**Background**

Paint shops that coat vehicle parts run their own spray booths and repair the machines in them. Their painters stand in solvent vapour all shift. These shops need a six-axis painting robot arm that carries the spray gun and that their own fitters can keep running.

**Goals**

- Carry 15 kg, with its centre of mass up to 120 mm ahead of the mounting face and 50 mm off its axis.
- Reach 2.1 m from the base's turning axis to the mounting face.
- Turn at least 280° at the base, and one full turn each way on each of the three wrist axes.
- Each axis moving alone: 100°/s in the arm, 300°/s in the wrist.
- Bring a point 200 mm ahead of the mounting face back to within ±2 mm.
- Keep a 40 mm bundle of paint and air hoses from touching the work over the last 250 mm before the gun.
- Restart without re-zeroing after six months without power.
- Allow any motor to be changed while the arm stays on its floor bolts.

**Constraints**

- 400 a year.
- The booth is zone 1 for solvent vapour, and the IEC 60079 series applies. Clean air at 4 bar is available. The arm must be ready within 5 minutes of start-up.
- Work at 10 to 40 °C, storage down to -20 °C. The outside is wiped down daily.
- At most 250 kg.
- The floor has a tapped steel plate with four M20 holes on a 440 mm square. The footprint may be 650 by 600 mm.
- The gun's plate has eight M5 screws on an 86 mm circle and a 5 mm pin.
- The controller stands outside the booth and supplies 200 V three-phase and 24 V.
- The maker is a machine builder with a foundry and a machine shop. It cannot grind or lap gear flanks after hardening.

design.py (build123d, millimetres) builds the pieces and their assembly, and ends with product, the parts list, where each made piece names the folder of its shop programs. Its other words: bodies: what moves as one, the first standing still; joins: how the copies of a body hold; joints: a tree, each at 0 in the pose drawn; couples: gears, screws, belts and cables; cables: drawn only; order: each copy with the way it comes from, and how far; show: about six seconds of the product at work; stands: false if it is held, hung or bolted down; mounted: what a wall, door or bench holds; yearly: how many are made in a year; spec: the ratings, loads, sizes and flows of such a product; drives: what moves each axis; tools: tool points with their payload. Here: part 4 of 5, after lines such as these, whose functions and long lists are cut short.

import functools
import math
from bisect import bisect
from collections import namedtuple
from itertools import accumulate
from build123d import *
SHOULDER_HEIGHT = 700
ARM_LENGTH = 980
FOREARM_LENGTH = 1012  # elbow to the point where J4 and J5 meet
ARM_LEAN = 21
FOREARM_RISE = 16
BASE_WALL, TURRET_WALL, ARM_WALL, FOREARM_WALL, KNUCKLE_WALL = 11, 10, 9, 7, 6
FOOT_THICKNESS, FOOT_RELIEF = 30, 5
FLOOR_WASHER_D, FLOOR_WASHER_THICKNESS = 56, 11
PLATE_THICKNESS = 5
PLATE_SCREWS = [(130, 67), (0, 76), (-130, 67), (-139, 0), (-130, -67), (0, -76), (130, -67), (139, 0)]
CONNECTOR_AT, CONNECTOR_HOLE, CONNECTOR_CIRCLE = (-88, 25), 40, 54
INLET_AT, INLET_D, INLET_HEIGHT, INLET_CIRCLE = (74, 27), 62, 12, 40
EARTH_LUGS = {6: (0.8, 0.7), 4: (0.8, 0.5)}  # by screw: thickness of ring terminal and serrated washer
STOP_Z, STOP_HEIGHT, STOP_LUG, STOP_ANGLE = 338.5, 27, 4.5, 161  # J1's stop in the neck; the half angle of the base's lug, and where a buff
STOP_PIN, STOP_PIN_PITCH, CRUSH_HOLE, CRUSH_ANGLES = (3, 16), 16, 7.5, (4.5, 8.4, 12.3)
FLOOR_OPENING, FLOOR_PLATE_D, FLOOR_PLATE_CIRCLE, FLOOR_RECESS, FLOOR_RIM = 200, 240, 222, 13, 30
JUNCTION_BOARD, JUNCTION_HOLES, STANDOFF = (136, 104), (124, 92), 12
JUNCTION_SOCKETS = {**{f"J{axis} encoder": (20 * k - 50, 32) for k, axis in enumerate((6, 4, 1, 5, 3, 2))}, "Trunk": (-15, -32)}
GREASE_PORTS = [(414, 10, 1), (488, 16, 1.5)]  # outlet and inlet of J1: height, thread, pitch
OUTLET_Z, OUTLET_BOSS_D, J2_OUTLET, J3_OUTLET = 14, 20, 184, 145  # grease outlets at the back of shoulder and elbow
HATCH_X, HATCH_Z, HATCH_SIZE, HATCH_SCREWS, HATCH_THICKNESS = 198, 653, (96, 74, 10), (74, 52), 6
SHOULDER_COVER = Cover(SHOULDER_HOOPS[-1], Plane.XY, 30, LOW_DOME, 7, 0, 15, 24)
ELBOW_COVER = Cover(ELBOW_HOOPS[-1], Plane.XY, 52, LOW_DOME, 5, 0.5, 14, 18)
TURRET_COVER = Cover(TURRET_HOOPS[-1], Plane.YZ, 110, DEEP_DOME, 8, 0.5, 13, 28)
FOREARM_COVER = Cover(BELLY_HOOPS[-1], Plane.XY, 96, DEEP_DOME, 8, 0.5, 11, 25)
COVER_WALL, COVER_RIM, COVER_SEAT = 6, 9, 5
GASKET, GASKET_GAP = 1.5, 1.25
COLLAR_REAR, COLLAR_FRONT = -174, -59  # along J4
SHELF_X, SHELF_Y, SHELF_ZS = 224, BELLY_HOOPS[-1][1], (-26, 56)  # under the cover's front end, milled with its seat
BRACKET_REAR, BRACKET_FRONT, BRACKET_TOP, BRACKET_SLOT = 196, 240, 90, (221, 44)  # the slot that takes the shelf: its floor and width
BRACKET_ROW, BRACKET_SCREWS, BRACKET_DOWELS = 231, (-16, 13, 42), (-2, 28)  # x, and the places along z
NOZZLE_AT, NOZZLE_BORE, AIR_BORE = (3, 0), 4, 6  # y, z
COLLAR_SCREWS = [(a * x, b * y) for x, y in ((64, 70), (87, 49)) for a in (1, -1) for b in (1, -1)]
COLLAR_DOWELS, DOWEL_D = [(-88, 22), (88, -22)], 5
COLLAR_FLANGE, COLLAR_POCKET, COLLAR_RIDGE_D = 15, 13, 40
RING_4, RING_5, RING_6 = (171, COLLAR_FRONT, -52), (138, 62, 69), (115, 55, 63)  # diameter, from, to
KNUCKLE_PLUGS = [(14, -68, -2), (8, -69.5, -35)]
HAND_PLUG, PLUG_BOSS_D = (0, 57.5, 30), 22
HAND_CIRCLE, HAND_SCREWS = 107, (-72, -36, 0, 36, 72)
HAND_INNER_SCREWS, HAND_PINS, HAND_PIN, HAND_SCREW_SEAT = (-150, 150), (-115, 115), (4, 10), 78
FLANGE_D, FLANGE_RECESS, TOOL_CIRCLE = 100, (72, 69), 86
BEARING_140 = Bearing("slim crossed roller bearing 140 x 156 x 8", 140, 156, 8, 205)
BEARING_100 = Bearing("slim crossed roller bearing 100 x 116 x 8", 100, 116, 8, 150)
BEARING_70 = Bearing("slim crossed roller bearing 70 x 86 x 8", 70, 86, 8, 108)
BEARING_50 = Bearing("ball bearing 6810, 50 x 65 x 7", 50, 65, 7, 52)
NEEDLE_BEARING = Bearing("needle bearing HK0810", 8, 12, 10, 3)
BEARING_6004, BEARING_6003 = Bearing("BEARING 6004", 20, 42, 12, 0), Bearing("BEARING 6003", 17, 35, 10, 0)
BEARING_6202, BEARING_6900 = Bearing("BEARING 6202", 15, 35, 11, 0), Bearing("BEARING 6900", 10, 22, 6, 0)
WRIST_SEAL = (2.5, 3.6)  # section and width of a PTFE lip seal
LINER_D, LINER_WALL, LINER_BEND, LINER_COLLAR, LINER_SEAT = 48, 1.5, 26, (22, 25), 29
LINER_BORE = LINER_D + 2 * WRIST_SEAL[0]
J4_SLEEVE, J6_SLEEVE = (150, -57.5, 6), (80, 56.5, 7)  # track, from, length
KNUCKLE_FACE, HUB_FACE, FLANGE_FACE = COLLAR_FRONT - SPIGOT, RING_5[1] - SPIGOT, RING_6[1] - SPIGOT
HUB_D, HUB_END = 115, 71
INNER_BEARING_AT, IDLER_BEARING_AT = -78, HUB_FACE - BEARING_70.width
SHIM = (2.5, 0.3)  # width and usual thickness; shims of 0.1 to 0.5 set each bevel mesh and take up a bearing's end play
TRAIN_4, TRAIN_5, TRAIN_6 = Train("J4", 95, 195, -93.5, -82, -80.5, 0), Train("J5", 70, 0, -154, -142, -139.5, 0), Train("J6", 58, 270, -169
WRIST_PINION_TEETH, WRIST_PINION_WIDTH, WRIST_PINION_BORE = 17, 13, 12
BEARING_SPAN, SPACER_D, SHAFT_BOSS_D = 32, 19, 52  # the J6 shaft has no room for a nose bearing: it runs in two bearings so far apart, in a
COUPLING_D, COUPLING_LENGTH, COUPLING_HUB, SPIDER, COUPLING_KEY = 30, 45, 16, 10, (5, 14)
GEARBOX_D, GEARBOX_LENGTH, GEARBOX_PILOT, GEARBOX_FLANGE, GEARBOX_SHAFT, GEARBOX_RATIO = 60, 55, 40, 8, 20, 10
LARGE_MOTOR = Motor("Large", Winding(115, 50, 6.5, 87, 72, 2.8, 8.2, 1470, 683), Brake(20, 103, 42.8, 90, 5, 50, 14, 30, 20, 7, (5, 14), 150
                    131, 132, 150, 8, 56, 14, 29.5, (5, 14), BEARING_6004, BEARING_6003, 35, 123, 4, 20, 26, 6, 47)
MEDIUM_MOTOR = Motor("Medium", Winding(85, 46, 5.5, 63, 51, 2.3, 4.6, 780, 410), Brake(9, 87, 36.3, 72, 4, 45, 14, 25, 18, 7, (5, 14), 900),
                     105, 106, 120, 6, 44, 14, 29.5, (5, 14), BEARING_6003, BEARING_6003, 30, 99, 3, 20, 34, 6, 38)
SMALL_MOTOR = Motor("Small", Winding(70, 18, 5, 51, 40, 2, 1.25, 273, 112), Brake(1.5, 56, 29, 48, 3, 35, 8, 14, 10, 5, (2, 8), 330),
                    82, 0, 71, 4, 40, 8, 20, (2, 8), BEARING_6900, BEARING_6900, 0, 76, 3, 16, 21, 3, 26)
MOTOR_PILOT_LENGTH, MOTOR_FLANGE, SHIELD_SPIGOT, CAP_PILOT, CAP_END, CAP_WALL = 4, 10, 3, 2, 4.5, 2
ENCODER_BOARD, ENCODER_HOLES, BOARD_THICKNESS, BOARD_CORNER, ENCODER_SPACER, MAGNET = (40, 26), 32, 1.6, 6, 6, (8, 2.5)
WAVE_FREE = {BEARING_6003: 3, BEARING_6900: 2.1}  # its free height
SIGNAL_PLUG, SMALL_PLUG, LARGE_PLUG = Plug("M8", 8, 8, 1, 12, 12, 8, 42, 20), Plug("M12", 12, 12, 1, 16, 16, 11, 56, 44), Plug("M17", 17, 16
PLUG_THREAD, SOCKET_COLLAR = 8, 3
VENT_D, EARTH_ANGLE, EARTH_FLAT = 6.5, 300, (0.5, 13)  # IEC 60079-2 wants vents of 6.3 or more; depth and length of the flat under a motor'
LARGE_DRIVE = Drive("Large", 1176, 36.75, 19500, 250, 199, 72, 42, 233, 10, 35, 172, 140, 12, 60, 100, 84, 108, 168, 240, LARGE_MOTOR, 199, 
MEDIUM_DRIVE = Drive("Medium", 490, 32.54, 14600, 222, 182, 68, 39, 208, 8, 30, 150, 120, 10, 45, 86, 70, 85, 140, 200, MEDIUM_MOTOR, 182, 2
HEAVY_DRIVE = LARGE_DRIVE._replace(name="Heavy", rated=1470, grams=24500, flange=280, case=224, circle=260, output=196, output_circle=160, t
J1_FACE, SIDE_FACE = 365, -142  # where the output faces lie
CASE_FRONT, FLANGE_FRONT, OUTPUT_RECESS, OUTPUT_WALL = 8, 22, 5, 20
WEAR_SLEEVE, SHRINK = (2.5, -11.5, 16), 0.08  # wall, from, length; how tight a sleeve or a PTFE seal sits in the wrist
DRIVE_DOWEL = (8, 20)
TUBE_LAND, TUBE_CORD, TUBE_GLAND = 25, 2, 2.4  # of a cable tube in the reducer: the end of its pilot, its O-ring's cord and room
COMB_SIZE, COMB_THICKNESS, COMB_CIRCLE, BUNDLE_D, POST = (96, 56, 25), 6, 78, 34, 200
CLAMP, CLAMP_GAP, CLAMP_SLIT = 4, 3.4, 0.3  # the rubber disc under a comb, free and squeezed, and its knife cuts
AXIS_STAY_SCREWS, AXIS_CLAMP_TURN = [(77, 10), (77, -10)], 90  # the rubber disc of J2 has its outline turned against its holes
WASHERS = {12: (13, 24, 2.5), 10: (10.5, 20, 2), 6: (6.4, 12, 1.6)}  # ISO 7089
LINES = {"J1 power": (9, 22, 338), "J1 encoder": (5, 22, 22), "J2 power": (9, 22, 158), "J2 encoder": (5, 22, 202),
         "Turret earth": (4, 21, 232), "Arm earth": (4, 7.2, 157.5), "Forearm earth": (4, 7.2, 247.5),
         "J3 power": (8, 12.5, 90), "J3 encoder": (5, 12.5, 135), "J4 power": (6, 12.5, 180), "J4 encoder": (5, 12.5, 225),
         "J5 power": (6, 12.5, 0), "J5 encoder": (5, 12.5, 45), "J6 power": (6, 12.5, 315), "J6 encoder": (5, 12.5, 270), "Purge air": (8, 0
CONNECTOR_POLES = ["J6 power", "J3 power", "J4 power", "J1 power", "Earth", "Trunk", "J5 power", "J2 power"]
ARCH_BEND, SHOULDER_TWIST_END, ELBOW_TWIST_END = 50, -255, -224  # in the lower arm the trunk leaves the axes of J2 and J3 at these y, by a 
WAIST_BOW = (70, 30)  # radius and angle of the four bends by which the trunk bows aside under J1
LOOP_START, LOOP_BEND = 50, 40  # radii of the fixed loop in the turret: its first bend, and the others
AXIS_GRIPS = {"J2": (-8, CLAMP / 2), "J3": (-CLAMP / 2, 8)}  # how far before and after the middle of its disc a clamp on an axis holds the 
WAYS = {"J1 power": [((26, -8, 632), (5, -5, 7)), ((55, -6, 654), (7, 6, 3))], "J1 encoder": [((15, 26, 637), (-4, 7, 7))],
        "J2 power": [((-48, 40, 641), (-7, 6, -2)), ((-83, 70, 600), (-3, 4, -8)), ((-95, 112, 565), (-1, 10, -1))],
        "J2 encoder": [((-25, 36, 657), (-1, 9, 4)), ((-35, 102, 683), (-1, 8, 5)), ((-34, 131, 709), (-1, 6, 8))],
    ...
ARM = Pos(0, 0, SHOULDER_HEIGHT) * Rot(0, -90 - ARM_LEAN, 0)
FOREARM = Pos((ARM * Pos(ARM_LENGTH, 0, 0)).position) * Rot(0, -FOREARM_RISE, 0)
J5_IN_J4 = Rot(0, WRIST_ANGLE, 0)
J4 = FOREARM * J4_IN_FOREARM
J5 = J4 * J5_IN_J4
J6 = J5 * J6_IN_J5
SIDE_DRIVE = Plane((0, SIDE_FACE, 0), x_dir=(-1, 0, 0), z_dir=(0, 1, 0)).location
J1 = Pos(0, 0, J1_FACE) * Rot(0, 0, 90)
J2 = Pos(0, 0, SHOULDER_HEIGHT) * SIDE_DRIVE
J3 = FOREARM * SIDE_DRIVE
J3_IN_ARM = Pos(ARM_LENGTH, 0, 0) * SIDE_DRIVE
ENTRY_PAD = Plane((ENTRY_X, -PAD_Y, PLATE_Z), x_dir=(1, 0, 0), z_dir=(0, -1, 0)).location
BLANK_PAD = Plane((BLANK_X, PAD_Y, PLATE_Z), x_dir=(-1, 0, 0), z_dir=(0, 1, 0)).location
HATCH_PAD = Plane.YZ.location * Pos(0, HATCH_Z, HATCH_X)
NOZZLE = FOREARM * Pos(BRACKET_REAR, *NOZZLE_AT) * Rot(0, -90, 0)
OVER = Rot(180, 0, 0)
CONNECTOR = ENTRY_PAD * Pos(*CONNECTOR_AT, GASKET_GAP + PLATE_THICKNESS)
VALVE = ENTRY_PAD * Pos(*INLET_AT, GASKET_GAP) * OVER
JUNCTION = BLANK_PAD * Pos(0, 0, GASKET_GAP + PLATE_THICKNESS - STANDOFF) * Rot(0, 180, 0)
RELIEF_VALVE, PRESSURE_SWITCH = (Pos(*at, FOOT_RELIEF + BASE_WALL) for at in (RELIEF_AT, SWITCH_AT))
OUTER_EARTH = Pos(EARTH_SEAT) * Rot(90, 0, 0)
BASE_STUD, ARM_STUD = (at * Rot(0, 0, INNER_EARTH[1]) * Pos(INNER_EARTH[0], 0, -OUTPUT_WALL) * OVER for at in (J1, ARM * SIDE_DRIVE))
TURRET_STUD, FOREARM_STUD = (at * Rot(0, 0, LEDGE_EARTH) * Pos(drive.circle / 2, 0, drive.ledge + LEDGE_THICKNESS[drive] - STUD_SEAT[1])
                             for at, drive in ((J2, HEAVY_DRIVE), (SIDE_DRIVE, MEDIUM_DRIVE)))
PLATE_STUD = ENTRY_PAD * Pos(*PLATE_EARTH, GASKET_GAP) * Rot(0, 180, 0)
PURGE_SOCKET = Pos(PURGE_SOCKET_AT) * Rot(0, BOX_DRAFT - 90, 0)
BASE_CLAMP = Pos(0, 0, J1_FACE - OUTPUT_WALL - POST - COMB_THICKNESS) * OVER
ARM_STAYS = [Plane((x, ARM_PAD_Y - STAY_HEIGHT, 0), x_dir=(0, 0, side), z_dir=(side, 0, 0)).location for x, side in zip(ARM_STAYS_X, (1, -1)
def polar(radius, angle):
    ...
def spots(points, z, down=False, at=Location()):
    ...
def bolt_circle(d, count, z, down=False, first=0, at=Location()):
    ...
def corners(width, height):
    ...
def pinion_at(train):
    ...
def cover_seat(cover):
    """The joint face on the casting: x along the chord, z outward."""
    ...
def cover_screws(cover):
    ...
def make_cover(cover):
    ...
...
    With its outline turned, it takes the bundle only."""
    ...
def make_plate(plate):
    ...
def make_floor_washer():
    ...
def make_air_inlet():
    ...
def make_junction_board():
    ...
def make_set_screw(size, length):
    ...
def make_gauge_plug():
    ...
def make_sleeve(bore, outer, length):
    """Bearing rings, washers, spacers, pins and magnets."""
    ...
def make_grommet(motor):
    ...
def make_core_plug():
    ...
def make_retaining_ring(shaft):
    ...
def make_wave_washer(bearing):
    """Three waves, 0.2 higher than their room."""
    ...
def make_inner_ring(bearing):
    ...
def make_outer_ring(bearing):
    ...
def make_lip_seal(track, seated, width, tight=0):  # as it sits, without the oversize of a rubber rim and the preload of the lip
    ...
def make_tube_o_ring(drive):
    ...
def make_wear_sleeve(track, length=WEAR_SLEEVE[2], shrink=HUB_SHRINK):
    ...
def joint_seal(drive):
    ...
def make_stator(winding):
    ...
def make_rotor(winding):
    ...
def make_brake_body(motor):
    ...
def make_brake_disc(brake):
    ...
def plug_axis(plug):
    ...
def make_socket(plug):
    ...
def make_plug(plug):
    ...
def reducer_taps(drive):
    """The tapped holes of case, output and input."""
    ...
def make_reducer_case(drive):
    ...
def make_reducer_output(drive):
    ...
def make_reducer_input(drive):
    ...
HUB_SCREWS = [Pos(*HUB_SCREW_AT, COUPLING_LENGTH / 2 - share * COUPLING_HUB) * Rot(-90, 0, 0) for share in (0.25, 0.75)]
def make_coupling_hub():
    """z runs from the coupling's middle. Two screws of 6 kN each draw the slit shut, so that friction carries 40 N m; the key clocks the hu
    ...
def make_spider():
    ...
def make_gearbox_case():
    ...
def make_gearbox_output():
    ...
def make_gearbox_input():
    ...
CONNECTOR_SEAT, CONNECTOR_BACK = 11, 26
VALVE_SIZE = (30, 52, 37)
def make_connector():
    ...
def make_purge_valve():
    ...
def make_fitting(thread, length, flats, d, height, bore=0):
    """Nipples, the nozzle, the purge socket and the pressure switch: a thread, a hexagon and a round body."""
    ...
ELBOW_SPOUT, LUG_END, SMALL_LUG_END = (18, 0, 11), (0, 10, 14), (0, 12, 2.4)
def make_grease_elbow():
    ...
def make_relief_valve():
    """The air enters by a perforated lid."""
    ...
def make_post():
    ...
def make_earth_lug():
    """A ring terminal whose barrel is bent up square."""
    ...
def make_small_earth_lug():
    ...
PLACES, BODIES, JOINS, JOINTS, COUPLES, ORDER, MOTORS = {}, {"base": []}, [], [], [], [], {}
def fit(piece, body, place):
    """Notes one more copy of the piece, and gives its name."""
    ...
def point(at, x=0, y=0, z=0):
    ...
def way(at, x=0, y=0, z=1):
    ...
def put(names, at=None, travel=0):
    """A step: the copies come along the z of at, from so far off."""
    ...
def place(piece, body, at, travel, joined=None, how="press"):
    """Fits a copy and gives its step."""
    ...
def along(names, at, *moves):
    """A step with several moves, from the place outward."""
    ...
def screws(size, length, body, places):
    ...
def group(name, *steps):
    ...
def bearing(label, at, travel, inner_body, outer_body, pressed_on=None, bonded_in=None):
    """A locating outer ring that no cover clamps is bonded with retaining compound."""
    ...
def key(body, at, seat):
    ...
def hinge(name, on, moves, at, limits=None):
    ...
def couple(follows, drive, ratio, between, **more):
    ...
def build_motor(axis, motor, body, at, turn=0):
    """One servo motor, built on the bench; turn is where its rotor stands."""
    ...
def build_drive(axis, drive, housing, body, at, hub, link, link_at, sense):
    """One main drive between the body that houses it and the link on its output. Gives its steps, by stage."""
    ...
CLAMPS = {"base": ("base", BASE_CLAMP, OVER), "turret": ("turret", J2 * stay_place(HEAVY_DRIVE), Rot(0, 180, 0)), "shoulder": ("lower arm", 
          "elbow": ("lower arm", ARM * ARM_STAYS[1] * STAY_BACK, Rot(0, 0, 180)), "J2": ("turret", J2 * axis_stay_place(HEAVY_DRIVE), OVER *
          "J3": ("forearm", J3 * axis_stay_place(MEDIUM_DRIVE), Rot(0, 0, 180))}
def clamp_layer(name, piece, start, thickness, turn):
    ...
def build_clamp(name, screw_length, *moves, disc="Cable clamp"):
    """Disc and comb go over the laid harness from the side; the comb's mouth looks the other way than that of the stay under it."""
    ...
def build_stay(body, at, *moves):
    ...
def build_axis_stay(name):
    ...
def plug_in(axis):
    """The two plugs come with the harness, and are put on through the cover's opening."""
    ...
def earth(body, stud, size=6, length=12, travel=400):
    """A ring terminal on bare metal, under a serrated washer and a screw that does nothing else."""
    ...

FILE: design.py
def build_harness():
    """Posts and stays go in bare. The lines are then drawn through the three cable tubes, the thickest plug first, laid into the stays, clamped and plugged in."""
    posts, into_arm = spots(COMB_SCREWS, J1_FACE - OUTPUT_WALL, True), [(0, 0, 130), (0, 200, 0)]
    return [*earth("base", BASE_STUD), *earth("lower arm", ARM_STUD), put([fit("Clamp post", "base", at) for at in posts], BASE_CLAMP, 400),
            *build_stay(*CLAMPS["turret"][:2], (0, 2, 0), (-25, 0, 0), (0, 0, -85), (0, 350, 0)),
            *(step for at in ARM_STAYS for step in build_stay("lower arm", ARM * at, (0, 5, 0), (0, 0, -130), (0, 200, 0))), *build_axis_stay("J2"), *build_axis_stay("J3"),
            put(clamp_layer("base", "Cable comb", -COMB_THICKNESS, COMB_THICKNESS, OVER), BASE_CLAMP, 200), *build_clamp("base", 25, (0, 0, 200)),
            *build_clamp("turret", 16, (0, 0, 2), (-60, 0, 0), (-52, 40, 0), (0, 0, -70), (30, 0, -40), (0, 300, 0)), *build_clamp("shoulder", 16, *into_arm), *build_clamp("elbow", 16, *into_arm),
            *build_clamp("J2", 16, (0, 0, 150), disc="Axis clamp"), *build_clamp("J3", 16, (0, 0, 150)), *(step for axis in MOTORS for step in plug_in(axis))]


def close(name, cover, body, link):
    face = link * cover_seat(cover)
    lid = face * Pos(0, 0, GASKET_GAP)
    return [place(f"{name} gasket", body, face, 120), place(f"{name} cover", body, lid, 120), screws(6, 16, body, spots(cover_screws(cover), COVER_SEAT, at=lid))]


def build_base_plates():
    entry, blank = (pad * Pos(0, 0, GASKET_GAP) for pad in (ENTRY_PAD, BLANK_PAD))
    inlet = entry * Pos(*INLET_AT, PLATE_THICKNESS + GASKET_GAP)
    services = group("entry plate", put(fit("Entry plate", "base", entry)), place("Base connector", "base", CONNECTOR, 40),
                     screws(5, 16, "base", bolt_circle(CONNECTOR_CIRCLE, 2, CONNECTOR_SEAT, first=135, at=CONNECTOR)),
                     place("Inlet gasket", "base", inlet * Pos(0, 0, -GASKET_GAP), 70), place("Air inlet", "base", inlet, 70),
                     place("Purge valve", "base", VALVE, 40), screws(5, 50, "base", spots(INLET_SCREWS, VALVE_SIZE[2], at=VALVE)),
                     place("Air nipple", "base", inlet * Pos(0, 0, INLET_HEIGHT), 60), *earth("base", PLATE_STUD, 4, 6, 70))
    plate = fit("Blank plate", "base", blank)
    standoffs = [fit("Standoff", "base", at) for at in spots(corners(*JUNCTION_HOLES), PLATE_THICKNESS, True, blank)]
    JOINS.extend([standoff, plate, "press"] for standoff in standoffs)
    junction = group("blank plate", put(plate), put(standoffs, blank, 20), place("Junction board", "base", JUNCTION, 20),
                     screws(3, 10, "base", spots(corners(*JUNCTION_HOLES), BOARD_THICKNESS, at=JUNCTION)))
    floor = Pos(0, 0, FLOOR_RECESS) * OVER
    steps = [place("Purge socket", "base", PURGE_SOCKET, 30)]
    for pad, name in ((ENTRY_PAD, services), (BLANK_PAD, junction)):
        steps += [place("Plate gasket", "base", pad, 200), put(name, pad, 250), screws(6, 16, "base", spots(PLATE_SCREWS, GASKET_GAP + PLATE_THICKNESS, at=pad))]
    steps += [place("Floor gasket", "base", floor, 20), place("Floor plate", "base", floor * Pos(0, 0, GASKET_GAP), 20),
              screws(6, 16, "base", spots(FLOOR_PLATE_SCREWS, GASKET_GAP + PLATE_THICKNESS, at=floor)),
              place("Earth washer", "base", OUTER_EARTH, 20), screws(6, 12, "base", [OUTER_EARTH * Pos(0, 0, 1.6)])]
    for at in spots(floor_bolts(), FOOT_THICKNESS - 1):
        for piece, height in (("Floor washer", 0), ("Floor bolt", FLOOR_WASHER_THICKNESS)):
            steps.append(along(fit(piece, "base", at * Pos(0, 0, height)), at, (0, 0, 280), (0, at.position.Y, 0)))
    return steps


def coupling_hub(body, at, shaft):
    return [place("Coupling hub", body, at, -30, shaft, "clamp"), screws(4, 12, body, [at * where for where in HUB_SCREWS])]

def build_wrist_drives(wheels):
    """The steps for the shafts to the wheels in the collar, and those for the three gear motors, which plug into them on one bracket.
    That pack keeps 3 from every raw face, in its place and on its way."""
    bench = [put(fit("Motor bracket", "forearm", FOREARM)), place("Purge nozzle", "forearm", NOZZLE, 150)]
    shafts = []
    for train, wheel, driver in zip((TRAIN_4, TRAIN_5, TRAIN_6), wheels, ("J4", "J5 tube", "J6 tube")):
        axis, body, box = train.axis, f"{train.axis} shaft", FOREARM * gearbox_place(train)
        spun = J4 * Pos(pinion_at(train)) * Rot(0, 0, train.angle + 180 + (180 + train.angle * train.teeth) / WRIST_PINION_TEETH)
        hinge(body, "forearm", body, spun * Pos(0, 0, COLLAR_REAR))
        motor = build_motor(axis, SMALL_MOTOR, "forearm", box * Pos(0, 0, GEARBOX_LENGTH) * Rot(0, 0, 180), 180)
        unit = (fit("Gearbox case", "forearm", box), fit("Gearbox output", body, spun * Pos(0, 0, gearbox_face(train) - FOREARM_LENGTH) * OVER), fit("Gearbox input", f"{axis} rotor", box))
        coupling = spun * Pos(0, 0, coupling_middle(train))
        gearbox = group(f"{axis} gearbox", put(unit), *coupling_hub(body, coupling * OVER, unit[1]))
        bench += [put(gearbox, box, 130), put(motor, box, 130), screws(4, 20 if train.ahead else 40, "forearm", [FOREARM * at for at in gearbox_screws(train)])]
        shaft, pinion = fit(f"{axis} drive shaft", body, spun), fit("Wrist pinion", body, spun * Pos(0, 0, pinion_start(train)))
        JOINS.append([pinion, shaft, "press"])
        bearings = [bearing("Bearing 6202", spun * Pos(0, 0, z), 120, body, "forearm", shaft, "Forearm-1") for z in shaft_bearings(train)]
        if not train.nose:
            bearings.insert(1, place("Bearing spacer", body, spun * Pos(0, 0, COLLAR_REAR - BEARING_SPAN), 120))
        line = group(f"{axis} line", put(shaft), *bearings, *(key(body, spun, seat) for seat in drive_shaft_keys(train)), put(pinion, spun, 30),
                     *coupling_hub(body, coupling, shaft), place("Coupling spider", body, coupling, -20))
        inward = [(0, 0, 20), (*polar(-7, train.angle), 10), (0, 0, 465), (*polar(7, train.angle), 10), (0, 0, 100)]
        shafts.append(along(line, J4, *inward) if train.nose else put(line, J4, 580))
        couple(body, driver, -train.teeth / WRIST_PINION_TEETH, [pinion, wheel])
        couple(f"{axis} rotor", body, -GEARBOX_RATIO, [unit[2], unit[1]], unit=True)
    motors = [along(group("wrist motors", *bench), FOREARM, (-12, 0, 0), (-3, 35, 2), (-23, 0, 3), (0, 24, 0), (-60, 14, 0), (0, 210, 0)),
              *(place("Pull dowel", "forearm", FOREARM * at, 40, "Forearm-1") for at in bracket_row(BRACKET_DOWELS, SHELF_Y - 8)),
              screws(6, 25, "forearm", [FOREARM * at for at in bracket_row(BRACKET_SCREWS, BRACKET_TOP)])]
    return [*shafts, *(place("Core plug", "forearm", FOREARM * at * Pos(0, 0, 1), -130, "Forearm-1", "glue") for at in PLUG_PLACES),
            place("Tail seal", "forearm", FOREARM * FOREARM_FACE * Pos(0, 0, BEARING_50.width + 1), -130, "Forearm-1"),
            bearing("Bearing 50", FOREARM * FOREARM_FACE, -130, "J6 tube", "forearm", bonded_in="Forearm-1")], motors


def build_wrist():
    """Gives the wrist as a group, and its three hollow wheels."""
    def ring(number, size, body, at):
        name = fit(f"J{number} ring", body, at)
        face, how = (J4_SEAL_FACE, "snap") if size == RING_4 else (size[2], "press")
        sealed = group(f"J{number} ring", put(name), place(f"J{number} seal", body, at * Pos(0, 0, face) * OVER, -10, name, how))
        return [put(sealed, at, 70), screws(3, 10, body, [at * where for where in ring_screws(size, size[2] - 3)])]

    def sleeved(number, piece, body, at, size):
        name = fit(piece, body, at)
        return put(group(f"J{number} track", put(name), place(f"J{number} wear sleeve", body, at * Pos(0, 0, size[1]), -20, name)), at, 50)

    def liner(body, at):
        name = fit("Hose liner", body, at)
        return group(f"{body} liner", put(name), *(place("Liner seal", body, at * leg * Pos(0, 0, LINER_COLLAR[1] + WRIST_SEAL[1]) * OVER, -10, name) for leg in LINER_LEGS))

    def shimmed(size, at, travel, body, *outer):
        """A bearing between two shims, whose sum stays the same."""
        shims = [place(f"Shim {size.bore}", body, at * Pos(0, 0, z), travel) for z in (-SHIM[1], size.width)]
        return [shims[0], bearing(f"Bearing {size.bore}", at, travel, body, *outer), shims[1]]

    gear, middle, inner = fit("J4 gear", "knuckle", J4), fit("J5 tube gear", "J5 tube", J4), fit("J6 tube gear", "J6 tube", J4)
    bevel, idler, last = fit("J5 bevel gear", "hand", J5), fit("Idler gear", "idler", J5), fit("J6 bevel gear", "flange", J6)
    hinge("J5 tube", "knuckle", "J5 tube", J4)
    hinge("J6 tube", "J5 tube", "J6 tube", J4)
    hinge("idler", "hand", "idler", J5)
    couple("J5 tube", "J5", 1, [middle, bevel])
    couple("idler", "J6", 1, [idler, last])
    couple("J6 tube", "idler", 1, [inner, idler])
    inner_set = group("J6 tube", put(inner), *shimmed(BEARING_70, J4 * Pos(0, 0, INNER_BEARING_AT), 70, "J6 tube", "J5 tube", inner, middle),
                      place("Retaining ring", "J6 tube", J4 * Pos(0, 0, J6_TUBE_GROOVE.start), 70))
    middle_set = group("J5 tube", put(middle), *shimmed(BEARING_100, J4 * Pos(0, 0, KNUCKLE_FACE - BEARING_100.width), 50, "J5 tube", "knuckle", middle, gear),
                       place("Large retaining ring", "J5 tube", J4 * Pos(0, 0, J5_TUBE_GROOVE.start), 50))
    outer_set = group("J4 gear", put(gear), bearing("Bearing 140", J4 * Pos(0, 0, COLLAR_FRONT - BEARING_140.width), 20, "knuckle", "forearm", gear), put(middle_set, J4, 110))
    idler_set = group("idler", put(idler), bearing("Bearing 70", J5 * Pos(0, 0, IDLER_BEARING_AT), -50, "idler", "hand", idler, bevel),
                      place("Shim 70", "idler", J5 * Pos(0, 0, IDLER_GROOVE.end), -50), place("Retaining ring", "idler", J5 * Pos(0, 0, IDLER_GROOVE.end) * OVER, 40))
    bevel_set = group("J5 bevel", put(bevel), bearing("Bearing 100", J5 * Pos(0, 0, RING_5[1] - BEARING_100.width), 20, "hand", "knuckle", bevel), put(idler_set, J5, 50))
    last_set = group("J6 bevel", put(last), *shimmed(BEARING_70, J6 * Pos(0, 0, RING_6[1] - BEARING_70.width), 20, "flange", "hand", last))
    hub = fit("J5 hub", "hand", J5)
    dowels = [fit("Dowel pin", "forearm", at) for at in spots(COLLAR_DOWELS, COLLAR_REAR - 8, at=J4)]
    JOINS.extend([dowel, "Wrist collar-1", "press"] for dowel in dowels)
    wrist = group("wrist", put(fit("Wrist collar", "forearm", J4)),
                  *(place("Needle bearing", "forearm", J4 * nose_place(train), -110, "Wrist collar-1") for train in (TRAIN_4, TRAIN_5)),
                  put(dowels, J4, -15), put(outer_set, J4, 110), *ring(4, RING_4, "forearm", J4), sleeved(4, "Inner wrist housing", "knuckle", J4, J4_SLEEVE),
                  screws(4, 40, "knuckle", [J4 * at for at in knuckle_screws(TRAIN_4.start)]), put(inner_set, J4, -170),
                  along(liner("knuckle", J4), J4, (0, 0, 13), point(J5_IN_J4, z=110)), put(bevel_set, J5, 110), *ring(5, RING_5, "knuckle", J5),
                  put(hub, J5, 60), screws(3, 12, "hand", [J5 * at for at in hub_screws(HUB_END - 3.5)]),
                  *(place("Spring pin", "hand", at, 20, hub) for at in bolt_circle(HAND_CIRCLE, HAND_PINS, HUB_END - HAND_PIN[1] / 2, at=J5)),
                  put(liner("hand", J6 * Rot(0, 180, 0)), J5, 30), place("Outer wrist housing", "hand", J5, 80), screws(4, 12, "hand", [J5 * at for at in hand_screws(HAND_SCREW_SEAT)]),
                  put(last_set, J6, 60), *ring(6, RING_6, "hand", J6), sleeved(6, "Tool flange", "flange", J6, J6_SLEEVE),
                  screws(4, 20, "flange", [J6 * at for at in flange_screws(FLANGE_RECESS[1] - 4.5)]),
                  *(place("Set screw M5x5", "hand", at, 15) for at in (J6 * plug_place(HAND_PLUG), J5 * HAND_OUTLET_PLACE)),
                  *(place("Set screw M5x5", "knuckle", J4 * plug_place(plug), 30) for plug in KNUCKLE_PLUGS),
                  *(place("Grease plug", "forearm", J4 * at, 30) for at in collar_ports()))
    return wrist, (gear, middle, inner)


def build_stop():
    block, ends = fit("Stop block", "turret", Location()), stop_pins(STOP_PIN[1] / 2)
    pins = [fit("Buffer pin", "turret", at) for at in ends]
    buffers = [fit("Stop buffer", "turret", at) for at in (Location(), Pos(0, 0, 2 * STOP_Z) * OVER)]
    JOINS.extend([pin, other, "press"] for pin in pins for other in (block, *buffers))
    return group("J1 stop", put(block), put(pins, ends[0], 25), put(buffers[0], ends[0], -30), put(buffers[1], ends[0], 30))


def build_robot():
    hinge("J1", "base", "turret", J1, [-160, 160])
    hinge("J2", "turret", "lower arm", J2, [ARM_LEAN - 135, ARM_LEAN + 135])
    hinge("J3", "lower arm", "forearm", J3 * OVER, [ARM_LEAN - FOREARM_RISE - 70, ARM_LEAN - FOREARM_RISE + 250])
    for name, on, moves, at in (("J4", "forearm", "knuckle", J4), ("J5", "knuckle", "hand", J5), ("J6", "hand", "flange", J6)):
        hinge(name, on, moves, at, [-540, 540])
    world = Location()
    base, turret, arm, forearm = fit("Base", "base", world), fit("Turret", "turret", world), fit("Lower arm", "lower arm", ARM), fit("Forearm", "forearm", FOREARM)
    waist = build_drive("J1", LARGE_DRIVE, turret, "turret", J1, base, "base", J1, -1)
    shoulder = build_drive("J2", HEAVY_DRIVE, turret, "turret", J2, arm, "lower arm", ARM * SIDE_DRIVE, 1)
    elbow = build_drive("J3", MEDIUM_DRIVE, forearm, "forearm", J3, arm, "lower arm", ARM * J3_IN_ARM, 1)
    wrist, wheels = build_wrist()
    shafts, wrist_motors = build_wrist_drives(wheels)
    turret_set = group("turret", put(turret), place("Grease elbow", "turret", INLET_ELBOW, 400), *earth("turret", TURRET_STUD, length=10), *waist["reducer"],
                       put(build_stop(), world, -40), screws(8, 16, "turret", stop_screws(0)), along(waist["case"], world, (0, 0, 46), (0, 60, 0), (0, 400, 150)),
                       along(waist["case screws"], world, (0, 0, 66), (0, 450, 0)), *shoulder["reducer"],
                       along(shoulder["case"], world, (0, 46, 0), (30, 0, -20), (0, 350, 0)), along(shoulder["case screws"], world, (0, 400, 0)),
                       along(waist["motor"], world, (0, 0, 39), (0, 300, 0)), along(waist["motor screws"], world, (0, 0, 200), (0, 300, 0)),
                       along(shoulder["motor"], world, (0, 39, 0), (45, 0, 40), (0, 350, 0)), along(shoulder["motor screws"], world, (0, 400, 0)),
                       place("Grease plug", "turret", port_place(GREASE_PORTS[0][0]), 20), place("Gauge plug", "turret", port_place(GREASE_PORTS[1][0]), 20),
                       place("Grease plug", "turret", J2 * outlet_place(J2_OUTLET - 2), 20),
                       place("Hatch gasket", "turret", HATCH_PAD, 20), place("Hatch", "turret", HATCH_PAD * Pos(0, 0, GASKET_GAP), 20),
                       screws(6, 16, "turret", spots(corners(*HATCH_SCREWS), GASKET_GAP + HATCH_THICKNESS, at=HATCH_PAD)))
    collar_screws = [along(fit("Screw M6x25", "forearm", J4 * Pos(x, y, COLLAR_REAR + COLLAR_FLANGE)), J4, (0, 0, 30), (x, y, 0)) for x, y in COLLAR_SCREWS]
    forearm_set = group("forearm", put(forearm), *earth("forearm", FOREARM * FOREARM_STUD, length=10), *shafts, put(wrist, J4, 130), *collar_screws, *elbow["reducer"],
                        along(elbow["case"], FOREARM, (0, 46, 0), (0, 30, 8), (5, 22, 0), (20, 30, 0), (0, 200, 0)), along(elbow["case screws"], FOREARM, (0, 250, 0)),
                        along(elbow["motor"], FOREARM, (0, 39, 0), (40, 0, 0), (0, 200, 0)), along(elbow["motor screws"], FOREARM, (0, 250, 0)),
                        *wrist_motors, place("Grease plug", "forearm", J3 * outlet_place(J3_OUTLET), 20))
    valves = [along(fit(piece, "base", at), at, (0, 0, 90), (120, 0, 0), (0, -350, 0)) for piece, at in (("Relief valve", RELIEF_VALVE), ("Pressure switch", PRESSURE_SWITCH))]
    last = [*valves, *build_harness(), *build_base_plates(), *close("Turret", TURRET_COVER, "turret", world), *close("Shoulder", SHOULDER_COVER, "lower arm", ARM),
            *close("Elbow", ELBOW_COVER, "lower arm", ARM), *close("Forearm", FOREARM_COVER, "forearm", FOREARM)]
    arm_set = group("lower arm", *shoulder["hub"], *elbow["hub"][1:])
    ORDER.extend([*waist["hub"], put(turret_set, J1, 100), *waist["output"], put(arm_set, J2, -150), *shoulder["output"], put(forearm_set, J3, 450), *elbow["output"], *last])


build_robot()


# ---------------------------------------------------------------- harness
Station = namedtuple("Station", "body at lay", defaults=(0,))  # the bundle runs along the z of at, and its lines wind round it by lay degrees a mm


def clamped(name):
    body, at, turn = CLAMPS[name]
    return [Station(body, at * Pos(0, 0, CLAMP / 2) * turn * Pos(0, 0, z)) for z in AXIS_GRIPS.get(name, (-10, 10))]


def ahead(station, length):
    return station._replace(at=station.at * Pos(0, 0, length))


def bend(station, radius, angle, toward):
    """The station at the end of a bend; toward is a direction in the product."""
    local = Plane(station.at).to_local_coords(station.at.position + Vector(toward))
    side = math.degrees(math.atan2(local.Y, local.X))
    return station._replace(at=station.at * Rot(0, 0, side) * Pos(radius, 0, 0) * Rot(0, angle, 0) * Pos(-radius, 0, 0) * Rot(0, 0, -side))


def laid(stations, end):
    """The lines wind evenly along the stations, from their places in the first to those in end, which stands for the last."""
    turn = Plane(stations[-1].at).x_dir.get_signed_angle(Plane(end.at).x_dir, end.at.z_axis.direction)
    runs = [0, *accumulate((b.at.position - a.at.position).length for a, b in zip(stations, stations[1:]))]
    return [Station(body, at * Rot(0, 0, turn * run / runs[-1]), turn / runs[-1]) for (body, at, _), run in zip(stations, runs)]


def waist_bow():
    """The slack of J1: from the clamp in the base out between its posts, and back to the axis."""
    run = [clamped("base")[1]]
    for side in (1, -1, -1, 1):
        run.append(bend(run[-1], *WAIST_BOW, (0, side, 0)))
    return run[1:]


def turret_loop():
    """From the clamp over J1, aside, along J2 and round into the clamp on its axis."""
    start, end = clamped("turret")[1], clamped("J2")[0]
    aside, rise = 2 * LOOP_BEND - LOOP_START, SHOULDER_HEIGHT - start.at.position.Z
    slope = math.sqrt(aside**2 + rise**2 - LOOP_START**2)
    run = [bend(start, LOOP_START, math.degrees(math.atan2(aside, rise) + math.atan2(LOOP_START, slope)), (1, 0, 0))]
    run.append(ahead(run[-1], slope - LOOP_BEND))
    run.append(bend(run[-1], LOOP_BEND, 90, (0, 1, 0)))
    run.append(ahead(run[-1], end.at.position.Y - run[-1].at.position.Y))
    run.append(bend(run[-1], LOOP_BEND, 90, (-1, 0, 0)))
    run.append(bend(run[-1], LOOP_BEND, 90, (0, -1, 0)))
    return laid(run, end)[:-1]


def arch(clamp, x, y, sense):
    """The slack between a clamp in the lower arm and the axis at x: an S toward the cover, and a quarter turn that meets the axis at y. Sense is -1 against the run."""
    spot = (ARM.inverse() * clamp.at).position
    span, rise = abs(x - spot.X) - ARCH_BEND, spot.Y - y + ARCH_BEND
    radius, angle = (span**2 + rise**2) / (4 * rise), 2 * math.degrees(math.atan2(rise, span))
    run = [clamp]
    for r, turn, side in ((radius, angle, -1), (radius, angle, 1), (ARCH_BEND, 90, 1)):
        run.append(bend(run[-1], r, sense * turn, (0, side, 0)))
    return run[1:][::sense]


def twisted(start, end):
    """Both ends of a straight run along a joint's axis."""
    first, last = laid([start, ahead(start, (end.at.position - start.at.position).length)], end)
    return [first, last._replace(body=end.body)]


# The trunk runs up J1, through J2, along the lower arm and through J3. It is clamped on both sides of each joint, twists in a straight run along each axis,
# and lies untwisted at the middle of each range. At J2 and J3 that run starts at a clamp on the axis, and ends in a free arch, which gives the length that twisting takes up.
# At J1 a bow over the clamp in the base gives that length.
SHOULDER_ARCH, ELBOW_ARCH = arch(clamped("shoulder")[0], 0, SHOULDER_TWIST_END, -1), arch(clamped("elbow")[1], ARM_LENGTH, ELBOW_TWIST_END, 1)
TO_TURRET = [*clamped("base"), *waist_bow(), Station("base", Pos(0, 0, J1_FACE - OUTPUT_WALL)), Station("turret", Pos(0, 0, J1_FACE + 120)), *clamped("turret")]
TO_ARM = [*TO_TURRET, *turret_loop(), clamped("J2")[0], *twisted(clamped("J2")[1], SHOULDER_ARCH[0])]
TRUNK = [*TO_ARM, *SHOULDER_ARCH[1:], *clamped("shoulder"), *clamped("elbow"), *ELBOW_ARCH[:-1], *twisted(ELBOW_ARCH[-1], clamped("J3")[0]), clamped("J3")[1]]


def via(body, frame, spot, heading):
    return [body, point(frame, *spot), way(frame, *Vector(heading).normalized())]


def from_connector(line):
    return via("base", CONNECTOR, (*polar(13, 45 * CONNECTOR_POLES.index(line)), -CONNECTOR_BACK), (0, 0, -1))


def from_junction(socket):
    return via("base", JUNCTION, (*JUNCTION_SOCKETS[socket], BOARD_THICKNESS), (0, 0, 1))


def cable(d, finish, *through):
    return {"d": d, "finish": finish, "through": list(through)}


def in_trunk(name, start, stations):
    """From its start in the base, a line dips under the first clamp and follows the stations."""
    _, radius, angle = LINES[name]
    run = [via(body, at, (*polar(radius, angle), 0), (*polar(radius * math.radians(lay), angle + 90), 1)) for body, at, lay in stations]
    inward = Vector(run[0][1][:2]) - Vector(start[1][:2])
    dip = Vector(run[0][1]) - inward.normalized() * 45 - Vector(0, 0, 45)
    return [start, via("base", Location(), tuple(dip), inward), *run]


def own_way(name, body):
    return [via(body, {"turret": Location(), "lower arm": ARM, "forearm": FOREARM}[body], *turn) for turn in WAYS[name]]


def motor_line(axis, kind):
    """From the base to the power or the encoder plug of one motor."""
    name, (motor, body, at, _) = f"{axis} {kind}", MOTORS[axis]
    size, where = motor_plugs(motor, axis)[kind == "encoder"]
    plug = at * where * Pos(-size.reach, 0, size.axis)
    run = in_trunk(name, from_connector(name) if kind == "power" else from_junction(name), TO_TURRET if body == "turret" else TRUNK)
    return cable(LINES[name][0], "orange rubber" if kind == "power" else "green rubber", *run, *own_way(name, body), via(body, plug, (0, 0, 0), (1, 0, 0)))


def earth_line(name, stations, body, stud):
    """From the base connector to a casting's stud."""
    return cable(LINES[name][0], "green yellow rubber", *in_trunk(name, from_connector("Earth"), stations), *own_way(name, body), via(body, stud, LUG_END, (0, 0, -1)))


def purge_lead(pole, *through):
    """An intrinsically safe pair from the purge socket."""
    return cable(4, "blue rubber", via("base", PURGE_SOCKET, (*polar(4, pole), -BASE_WALL - 3), (0, 0, -1)), *through)


def motor_leads(axis):
    """Stator, brake and the housing's earth terminal to the power socket, encoder board to its own."""
    motor, body, at, _ = MOTORS[axis]
    z, up = stations(motor), (0, 0, 1)
    sockets, pole = z.cap - CAP_END, motor_plugs(motor)[0][0].thread / 2 - 3
    return [cable(motor.lead, "black rubber", *(via(body, at, (*lead_way(motor), height), up) for height in (z.stack_end + motor.winding.overhang, z.brake - 1)),
                  via(body, at, (0, -min(motor.lead_at, motor.socket_at + pole + 1), sockets), up)),
            cable(2, "red rubber", *(via(body, at, (0, pole - motor.socket_at, height), up) for height in (z.brake, sockets))),
            cable(2.5 if motor.seal else 2, "green yellow rubber", via(body, at, (pole, -motor.socket_at, sockets), (1, 0, -1.5)), via(body, at * motor_cap_vents(motor).places[0], (0, 0, -1), up),
                  *(via(body, at * motor_earth(motor), spot, (0, -1, 0)) for spot in ((0, z.board - z.body - 4, (motor.brake.d - motor.body) / 2 + 12), SMALL_LUG_END))),
            cable(1.8, "grey rubber", via(body, at, (0, ENCODER_BOARD[1] / 2 - 1, z.board - 3), (0, 1, 0)), via(body, at, (0, motor.socket_at, sockets), up))]


CABLES = [*(motor_line(axis, kind) for axis in MOTORS for kind in ("power", "encoder")), *(lead for axis in MOTORS for lead in motor_leads(axis)),
          cable(8, "blue plastic", *in_trunk("Purge air", via("base", VALVE, (0, 0, VALVE_SIZE[2] + 14), (0, 0, 1)), TRUNK), *own_way("Purge air", "forearm"),
                via("forearm", NOZZLE, (0, 0, 18), (0, 0, -1))),
          cable(8, "grey rubber", from_connector("Trunk"), via("base", Location(), (-100, 20, 125), (0, 1, 0)), via("base", JUNCTION, (*JUNCTION_SOCKETS["Trunk"], BOARD_THICKNESS), (0, 0, -1))),
          purge_lead(0, via("base", VALVE, (-170, -45, 75), (1, 0, 0)), via("base", VALVE, (-50, 0, 22), (1, 0, 0))),
          purge_lead(240, via("base", PRESSURE_SWITCH, (0, 0, 38), (0, 0, -1))), purge_lead(120, via("base", RELIEF_VALVE, (-12, 0, 45), (0, 0, -1))),
          cable(4, "green yellow rubber", from_connector("Earth"), *(via("base", BASE_STUD * Pos(0, 0, z), LUG_END, (0, 0, -1)) for z in (56, 0))),
          cable(3, "green yellow rubber", from_connector("Earth"), via("base", PLATE_STUD, (20, 56, 42), (-1, -1, 0)), via("base", PLATE_STUD, (0, 36, 18), (0, -0.6, -1)),
                via("base", PLATE_STUD, SMALL_LUG_END, (0, -1, 0))),
          earth_line("Turret earth", TO_TURRET, "turret", TURRET_STUD), earth_line("Arm earth", TO_ARM, "lower arm", ARM_STUD),
          earth_line("Forearm earth", TRUNK, "forearm", FOREARM * FOREARM_STUD),
          cable(6, "white plastic", via("turret", INLET_ELBOW, ELBOW_SPOUT, (1, 0, 0)), via("turret", PLACES["Grease elbow"][0], ELBOW_SPOUT, (-1, 0, 0)))]

# ---------------------------------------------------------------- the parts list
CAST, ALUMINIUM, SHEET, RUBBER = "aluminium A356", "aluminium 6061-T6", "aluminium 5052-H32", "rubber FKM"
STEEL, SHAFT_STEEL, GEAR_STEEL = "steel C45", "alloy steel 42CrMo4", "case-hardening steel 16MnCr5"
GREY, DARK, PALE = "#94979a paint", "#263340 paint", "#b8bcc4 paint"


def made(folder, material, finish):
    return {"folder": folder, "material": material, "finish": finish}


def bought(name, material, finish, grams, threads=None):
    return {"bought": name, "material": material, "finish": finish, "grams": round(grams, 1), **({"threads": threads} if threads else {})}


def male(d, pitch, length):
    return [{"male": True, "d": d, "pitch": pitch, "from": [0, 0, 0], "to": [0, 0, -length]}]


def female(*taps):
    return [{"male": False, "d": holes.thread, "pitch": holes.pitch, "from": point(at), "to": point(at, z=-holes.tapped)} for holes in taps for at in holes.places]


def reducer(drive, part):
    name = f"hollow cycloidal reducer {drive.flange} x {drive.length}, {drive.ratio} to 1, {drive.rated} N m at 15 rpm, with main bearings"
    return bought(name, "steel", "steel", drive.grams * (0.43, 0.52, 0.05)[part], female(*reducer_taps(drive)[part]))


def frameless(winding, part):
    name = f"frameless torque motor {winding.d} x {winding.stack}, bore {winding.bore}, {winding.torque} N m, wound for 200 V"
    return bought(name, *(("laminated silicon steel", "copper", winding.stator_grams), ("steel ring with neodymium magnets", "nickel", winding.rotor_grams))[part])


def spring_brake(brake, part):
    name = f"spring-applied electromagnetic holding brake {brake.torque} N m, 24 V, bore {brake.bore}, {brake.d} x {brake.length}"
    return bought(name, *(("mild steel S235", "zinc steel", 0.9 * brake.grams), ("steel hub, aluminium disc with linings", "black linings", 0.1 * brake.grams))[part])


def bearing_ring(size):
    return bought(size.name, "bearing steel 100Cr6", "steel", size.grams / 2) if size.grams else {"bought": size.name}


def lip_seal(shaft, outer, width):
    return bought(f"rotary shaft seal {shaft} x {outer} x {width}, type A, fkm", RUBBER, "black rubber", (outer**2 - shaft**2) * width / 1000)

def wear_sleeve(track, length=WEAR_SLEEVE[2]):
    bore = track - 2 * WEAR_SLEEVE[0]
    return bought(f"shaft wear sleeve {bore:g} x {track} x {length:g}, hardened and plunge ground", "stainless steel 420", "steel", 0.0061 * (track**2 - bore**2) * length)


def tube_o_ring(drive):
    return bought(f"O-ring {drive.tube + 2} x {TUBE_CORD}, fkm", RUBBER, "black rubber", drive.tube / 50)


def wrist_seal(bore, outer, width, lip="inside"):  # ordered 0.5 tight on its seat, and drawn as it sits
    name = f"spring-loaded rotary lip seal {bore:g} x {outer:g} x {width}, lip {lip}, conductive carbon-filled PTFE"
    return bought(name, "PTFE", "black plastic", (outer**2 - bore**2) * width / 1000)


def snap_ring(shaft):
    return {**bought(f"light snap ring for a shaft of {shaft}, 1.2 thick", "spring steel", "steel", shaft / 9), "flexible": True}


def connector(plug, socket):
    coupling = {"male": socket, "d": plug.nose, "pitch": 1, "from": point(plug_axis(plug), z=plug.shoulder), "to": point(plug_axis(plug), z=plug.shoulder + PLUG_THREAD)}
    threads = [coupling, *(male(plug.thread, plug.pitch, CAP_END) if socket else [])]
    half = "angled panel socket that swivels" if socket else "straight cable plug"
    return bought(f"keyed circular connector {plug.name}, {half}", "zinc", "nickel", plug.grams / 2, threads)


def wave_washer(size):
    return {**bought(f"wave spring washer for a bearing seat of {size.outer}, {WAVE_FREE[size]} high when free", "spring steel", "steel", size.outer / 60), "flexible": True}


def parallel_key(width, length):
    return bought(f"parallel key DIN 6885 A {width} x {width} x {length}", STEEL, "steel", 0.0074 * width**2 * length)


def servo(axis, rated, peak, speed, **more):
    return {"joint": axis, "by": MOTORS[axis][3], "rated": rated, "peak": peak, "speed": speed, "brake": True, **more}


def copies(piece, shape):
    return [shape.moved(at) for at in PLACES[piece]]


GEARBOX = f"planetary gearbox {GEARBOX_D}, {GEARBOX_RATIO} to 1, 15 N m"
COUPLING = f"backlash-free jaw coupling {COUPLING_D} x {COUPLING_LENGTH}, 16 N m, 32 at peak"

if __name__ == "__main__":
    assembly = Compound(children=[
        *copies("Base", make_base()),  # Base
        *copies("Entry plate", make_plate(ENTRY_PLATE)),  # Entry plate
        *copies("Blank plate", make_plate(BLANK_PLATE)),  # Blank plate
        *copies("Floor plate", make_plate(FLOOR_PLATE)),  # Floor plate
        *copies("Plate gasket", make_plate(PLATE_GASKET)),  # Plate gasket
        *copies("Floor gasket", make_plate(FLOOR_GASKET)),  # Floor gasket
        *copies("Air inlet", make_air_inlet()),  # Air inlet
        *copies("Floor washer", make_floor_washer()),  # Floor washer
        *copies("Junction board", make_junction_board()),  # Junction board
        *copies("Turret", make_turret()),  # Turret
        *copies("Turret cover", make_cover(TURRET_COVER)),  # Turret cover
        *copies("Turret gasket", make_cover_gasket(TURRET_COVER)),  # Turret gasket
        *copies("Hatch", make_plate(HATCH)),  # Hatch
        *copies("Hatch gasket", make_plate(HATCH_GASKET)),  # Hatch gasket
        *copies("Stop block", make_stop_block()),  # Stop block
        *copies("Motor pinion", make_pinion(MAIN_PINION)),  # Motor pinion
        *copies("Large gear case", make_gear_case(LARGE_DRIVE)),  # Large gear case
        *copies("Large centre gear", make_centre_gear(LARGE_DRIVE)),  # Large centre gear
        *copies("Large cable tube", make_cable_tube(LARGE_DRIVE)),  # Large cable tube
        *copies("Large reducer case", make_reducer_case(LARGE_DRIVE)),  # Large reducer case
        *copies("Large reducer output", make_reducer_output(LARGE_DRIVE)),  # Large reducer output
        *copies("Large reducer input", make_reducer_input(LARGE_DRIVE)),  # Large reducer input
        *copies("Large joint seal", make_lip_seal(*joint_seal(LARGE_DRIVE))),  # Large joint seal
        *copies("Large wear sleeve", make_wear_sleeve(LARGE_DRIVE.track)),  # Large wear sleeve
        *copies("Large tube seal", make_lip_seal(*tube_seal(LARGE_DRIVE))),  # Large tube seal
        *copies("Large tube O-ring", make_tube_o_ring(LARGE_DRIVE)),  # Large tube O-ring
        *copies("Large motor seal", make_lip_seal(LARGE_MOTOR.front.bore, LARGE_MOTOR.seal, 7)),  # Large motor seal
        *copies("Large motor housing", make_motor_housing(LARGE_MOTOR)),  # Large motor housing
        *copies("Large motor shaft", make_motor_shaft(LARGE_MOTOR)),  # Large motor shaft
        *copies("Large motor shield", make_motor_shield(LARGE_MOTOR)),  # Large motor shield
        *copies("Large motor cap", make_motor_cap(LARGE_MOTOR)),  # Large motor cap
        *copies("Large stator", make_stator(LARGE_MOTOR.winding)),  # Large stator
        *copies("Large rotor", make_rotor(LARGE_MOTOR.winding)),  # Large rotor
        *copies("Large brake", make_brake_body(LARGE_MOTOR)),  # Large brake
        *copies("Large brake disc", make_brake_disc(LARGE_MOTOR.brake)),  # Large brake disc
        *copies("Heavy reducer case", make_reducer_case(HEAVY_DRIVE)),  # Heavy reducer case
        *copies("Heavy reducer output", make_reducer_output(HEAVY_DRIVE)),  # Heavy reducer output
        *copies("Heavy reducer input", make_reducer_input(HEAVY_DRIVE)),  # Heavy reducer input
        *copies("Heavy joint seal", make_lip_seal(*joint_seal(HEAVY_DRIVE))),  # Heavy joint seal
        *copies("Heavy wear sleeve", make_wear_sleeve(HEAVY_DRIVE.track)),  # Heavy wear sleeve
        *copies("Medium gear case", make_gear_case(MEDIUM_DRIVE)),  # Medium gear case
        *copies("Medium centre gear", make_centre_gear(MEDIUM_DRIVE)),  # Medium centre gear
        *copies("Medium cable tube", make_cable_tube(MEDIUM_DRIVE)),  # Medium cable tube
        *copies("Medium reducer case", make_reducer_case(MEDIUM_DRIVE)),  # Medium reducer case
        *copies("Medium reducer output", make_reducer_output(MEDIUM_DRIVE)),  # Medium reducer output
        *copies("Medium reducer input", make_reducer_input(MEDIUM_DRIVE)),  # Medium reducer input
        *copies("Medium joint seal", make_lip_seal(*joint_seal(MEDIUM_DRIVE))),  # Medium joint seal
        *copies("Medium wear sleeve", make_wear_sleeve(MEDIUM_DRIVE.track)),  # Medium wear sleeve
        *copies("Medium tube seal", make_lip_seal(*tube_seal(MEDIUM_DRIVE))),  # Medium tube seal
        *copies("Medium tube O-ring", make_tube_o_ring(MEDIUM_DRIVE)),  # Medium tube O-ring
        *copies("Medium motor seal", make_lip_seal(MEDIUM_MOTOR.front.bore, MEDIUM_MOTOR.seal, 7)),  # Medium motor seal
        *copies("Medium motor housing", make_motor_housing(MEDIUM_MOTOR)),  # Medium motor housing
        *copies("Medium motor shaft", make_motor_shaft(MEDIUM_MOTOR)),  # Medium motor shaft
        *copies("Medium motor shield", make_motor_shield(MEDIUM_MOTOR)),  # Medium motor shield
        *copies("Medium motor cap", make_motor_cap(MEDIUM_MOTOR)),  # Medium motor cap
        *copies("Medium stator", make_stator(MEDIUM_MOTOR.winding)),  # Medium stator
        *copies("Medium rotor", make_rotor(MEDIUM_MOTOR.winding)),  # Medium rotor
        *copies("Medium brake", make_brake_body(MEDIUM_MOTOR)),  # Medium brake
        *copies("Medium brake disc", make_brake_disc(MEDIUM_MOTOR.brake)),  # Medium brake disc
        *copies("Small motor housing", make_motor_housing(SMALL_MOTOR)),  # Small motor housing
        *copies("Small motor shaft", make_motor_shaft(SMALL_MOTOR)),  # Small motor shaft
        *copies("Small motor shield", make_motor_shield(SMALL_MOTOR)),  # Small motor shield
        *copies("Small motor cap", make_motor_cap(SMALL_MOTOR)),  # Small motor cap
        *copies("Small stator", make_stator(SMALL_MOTOR.winding)),  # Small stator
        *copies("Small rotor", make_rotor(SMALL_MOTOR.winding)),  # Small rotor
        *copies("Small brake", make_brake_body(SMALL_MOTOR)),  # Small brake
        *copies("Small brake disc", make_brake_disc(SMALL_MOTOR.brake)),  # Small brake disc
        *copies("Encoder board", make_encoder_board()),  # Encoder board
        *copies("Magnet holder", make_magnet_holder()),  # Magnet holder
        *copies("Lower arm", make_lower_arm()),  # Lower arm
        *copies("Shoulder cover", make_cover(SHOULDER_COVER)),  # Shoulder cover
        *copies("Shoulder gasket", make_cover_gasket(SHOULDER_COVER)),  # Shoulder gasket
        *copies("Elbow cover", make_cover(ELBOW_COVER)),  # Elbow cover
        *copies("Elbow gasket", make_cover_gasket(ELBOW_COVER)),  # Elbow gasket
        *copies("Cable comb", make_cable_comb()),  # Cable comb
        *copies("Cable stay", make_cable_stay()),  # Cable stay
        *copies("Wrist collar", make_collar()),  # Wrist collar
        *copies("Inner wrist housing", make_knuckle()),  # Inner wrist housing
        *copies("Outer wrist housing", make_hand()),  # Outer wrist housing
        *copies("J4 ring", make_ring(RING_4)),  # J4 ring
        *copies("J5 ring", make_ring(RING_5)),  # J5 ring
        *copies("J6 ring", make_ring(RING_6)),  # J6 ring
        *copies("Tool flange", make_tool_flange()),  # Tool flange
        *copies("J5 hub", make_hub()),  # J5 hub
        *copies("J4 gear", make_j4_gear()),  # J4 gear
        *copies("J5 tube gear", make_j5_tube()),  # J5 tube gear
        *copies("J6 tube gear", make_j6_tube()),  # J6 tube gear
        *copies("J5 bevel gear", make_j5_bevel()),  # J5 bevel gear
        *copies("Idler gear", make_idler()),  # Idler gear
        *copies("J6 bevel gear", make_j6_bevel()),  # J6 bevel gear
        *copies("Wrist pinion", make_pinion(WRIST_PINION)),  # Wrist pinion
        *copies("Forearm", make_forearm()),  # Forearm
        *copies("Forearm cover", make_cover(FOREARM_COVER)),  # Forearm cover
        *copies("Forearm gasket", make_cover_gasket(FOREARM_COVER)),  # Forearm gasket
        *copies("J4 drive shaft", make_drive_shaft(TRAIN_4)),  # J4 drive shaft
        *copies("J5 drive shaft", make_drive_shaft(TRAIN_5)),  # J5 drive shaft
        *copies("J6 drive shaft", make_drive_shaft(TRAIN_6)),  # J6 drive shaft
        *copies("Motor bracket", make_motor_bracket()),  # Motor bracket
        *copies("Inlet gasket", make_plate(INLET_GASKET)),  # Inlet gasket
        *copies("Cable clamp", make_cable_clamp()),  # Cable clamp
        *copies("Hose liner", make_liner()),  # Hose liner
        *copies("Shim 70", make_shim(BEARING_70)),  # Shim 70
        *copies("Shim 100", make_shim(BEARING_100)),  # Shim 100
        *copies("Stop buffer", make_stop_buffer()),  # Stop buffer
        *copies("Bearing spacer", make_bearing_spacer()),  # Bearing spacer
        *copies("Axis stay", make_axis_stay()),  # Axis stay
        *copies("Axis clamp", make_cable_clamp(AXIS_CLAMP_TURN)),  # Axis clamp
        *copies("Gearbox case", make_gearbox_case()),  # Gearbox case
        *copies("Gearbox output", make_gearbox_output()),  # Gearbox output
        *copies("Gearbox input", make_gearbox_input()),  # Gearbox input
        *copies("Coupling hub", make_coupling_hub()),  # Coupling hub
        *copies("Coupling spider", make_spider()),  # Coupling spider
        *copies("Bearing 140 inner ring", make_inner_ring(BEARING_140)),  # Bearing 140 inner ring
        *copies("Bearing 140 outer ring", make_outer_ring(BEARING_140)),  # Bearing 140 outer ring
        *copies("Bearing 100 inner ring", make_inner_ring(BEARING_100)),  # Bearing 100 inner ring
        *copies("Bearing 100 outer ring", make_outer_ring(BEARING_100)),  # Bearing 100 outer ring
        *copies("Bearing 70 inner ring", make_inner_ring(BEARING_70)),  # Bearing 70 inner ring
        *copies("Bearing 70 outer ring", make_outer_ring(BEARING_70)),  # Bearing 70 outer ring
        *copies("Bearing 50 inner ring", make_inner_ring(BEARING_50)),  # Bearing 50 inner ring
        *copies("Bearing 50 outer ring", make_outer_ring(BEARING_50)),  # Bearing 50 outer ring
        *copies("Bearing 6004 inner ring", make_inner_ring(BEARING_6004)),  # Bearing 6004 inner ring
        *copies("Bearing 6004 outer ring", make_outer_ring(BEARING_6004)),  # Bearing 6004 outer ring
        *copies("Bearing 6003 inner ring", make_inner_ring(BEARING_6003)),  # Bearing 6003 inner ring
        *copies("Bearing 6003 outer ring", make_outer_ring(BEARING_6003)),  # Bearing 6003 outer ring
        *copies("Bearing 6202 inner ring", make_inner_ring(BEARING_6202)),  # Bearing 6202 inner ring
        *copies("Bearing 6202 outer ring", make_outer_ring(BEARING_6202)),  # Bearing 6202 outer ring
        *copies("Bearing 6900 inner ring", make_inner_ring(BEARING_6900)),  # Bearing 6900 inner ring
        *copies("Bearing 6900 outer ring", make_outer_ring(BEARING_6900)),  # Bearing 6900 outer ring
        *copies("Needle bearing", make_sleeve(*NEEDLE_BEARING[1:4])),  # Needle bearing
        *copies("Tail seal", make_lip_seal(*TAIL_SEAL)),  # Tail seal
        *copies("J4 seal", make_lip_seal(*ring_seal(RING_4), SHRINK)),  # J4 seal
        *copies("J5 seal", make_lip_seal(*ring_seal(RING_5), SHRINK)),  # J5 seal
        *copies("J6 seal", make_lip_seal(*ring_seal(RING_6), SHRINK)),  # J6 seal
        *copies("Liner seal", make_lip_seal(LINER_BORE, LINER_D, WRIST_SEAL[1], -SHRINK)),  # Liner seal
        *copies("J4 wear sleeve", make_wear_sleeve(*J4_SLEEVE[::2], SHRINK)),  # J4 wear sleeve
        *copies("J6 wear sleeve", make_wear_sleeve(*J6_SLEEVE[::2], SHRINK)),  # J6 wear sleeve
        *copies("Retaining ring", make_retaining_ring(BEARING_70.bore)),  # Retaining ring
        *copies("Large retaining ring", make_retaining_ring(BEARING_100.bore)),  # Large retaining ring
        *copies("Wave washer 35", make_wave_washer(BEARING_6003)),  # Wave washer 35
        *copies("Wave washer 22", make_wave_washer(BEARING_6900)),  # Wave washer 22
        *copies("M8 socket", make_socket(SIGNAL_PLUG)),  # M8 socket
        *copies("M8 plug", make_plug(SIGNAL_PLUG)),  # M8 plug
        *copies("M12 socket", make_socket(SMALL_PLUG)),  # M12 socket
        *copies("M12 plug", make_plug(SMALL_PLUG)),  # M12 plug
        *copies("M17 socket", make_socket(LARGE_PLUG)),  # M17 socket
        *copies("M17 plug", make_plug(LARGE_PLUG)),  # M17 plug
        *copies("Encoder magnet", make_sleeve(0, *MAGNET)),  # Encoder magnet
        *copies("Board spacer", make_sleeve(3.2, 6, ENCODER_SPACER)),  # Board spacer
        *copies("Standoff", make_sleeve(3, 4.2, STANDOFF)),  # Standoff
        *copies("Clamp post", make_post()),  # Clamp post
        *copies("Base connector", make_connector()),  # Base connector
        *copies("Purge socket", make_fitting(16, BASE_WALL + 3, 20, 12, 14)),  # Purge socket
        *copies("Purge valve", make_purge_valve()),  # Purge valve
        *copies("Pressure switch", make_fitting(10, 7, 22, 21, 38)),  # Pressure switch
        *copies("Air nipple", make_fitting(10, 8, 12, 9, 22, AIR_BORE)),  # Air nipple
        *copies("Purge nozzle", make_fitting(10, 8, 14, 13.5, 18, NOZZLE_BORE)),  # Purge nozzle
        *copies("Grease nipple", make_fitting(10, 6, 11, 6.5, 12)),  # Grease nipple
        *copies("Grease elbow", make_grease_elbow()),  # Grease elbow
        *copies("Grease plug", make_set_screw(10, 8)),  # Grease plug
        *copies("Gauge plug", make_gauge_plug()),  # Gauge plug
        *copies("Shaft end washer", make_sleeve(5.3, 20, 2)),  # Shaft end washer
        *copies("Earth washer", make_sleeve(6.4, 18, 1.6)),  # Earth washer
        *copies("Relief valve", make_relief_valve()),  # Relief valve
        *copies("Core plug", make_core_plug()),  # Core plug
        *copies("Earth lug", make_earth_lug()),  # Earth lug
        *copies("Lock washer", make_sleeve(6.4, 11, EARTH_LUGS[6][1])),  # Lock washer
        *copies("Small earth lug", make_small_earth_lug()),  # Small earth lug
        *copies("Small lock washer", make_sleeve(4.3, 8, EARTH_LUGS[4][1])),  # Small lock washer
        *copies("Lead grommet", make_grommet(SMALL_MOTOR)),  # Lead grommet
        *copies("Wide lead grommet", make_grommet(LARGE_MOTOR)),  # Wide lead grommet
        *copies("Earth grommet", make_sleeve(4, VENT_D + 0.2, CAP_WALL + 2)),  # Earth grommet
        *copies("Washer M6", make_sleeve(*WASHERS[6])),  # Washer M6
        *copies("Washer M10", make_sleeve(*WASHERS[10])),  # Washer M10
        *copies("Washer M12", make_sleeve(*WASHERS[12])),  # Washer M12
        *copies("Dowel pin", make_sleeve(0, DOWEL_D, 16)),  # Dowel pin
        *copies("Spring pin", make_sleeve(2.4, *HAND_PIN)),  # Spring pin
        *copies("Buffer pin", make_sleeve(1.8, *STOP_PIN)),  # Buffer pin
        *copies("Pull dowel", make_sleeve(0, DOWEL_D, 20)),  # Pull dowel
        *copies("Drive dowel", make_sleeve(0, *DRIVE_DOWEL)),  # Drive dowel
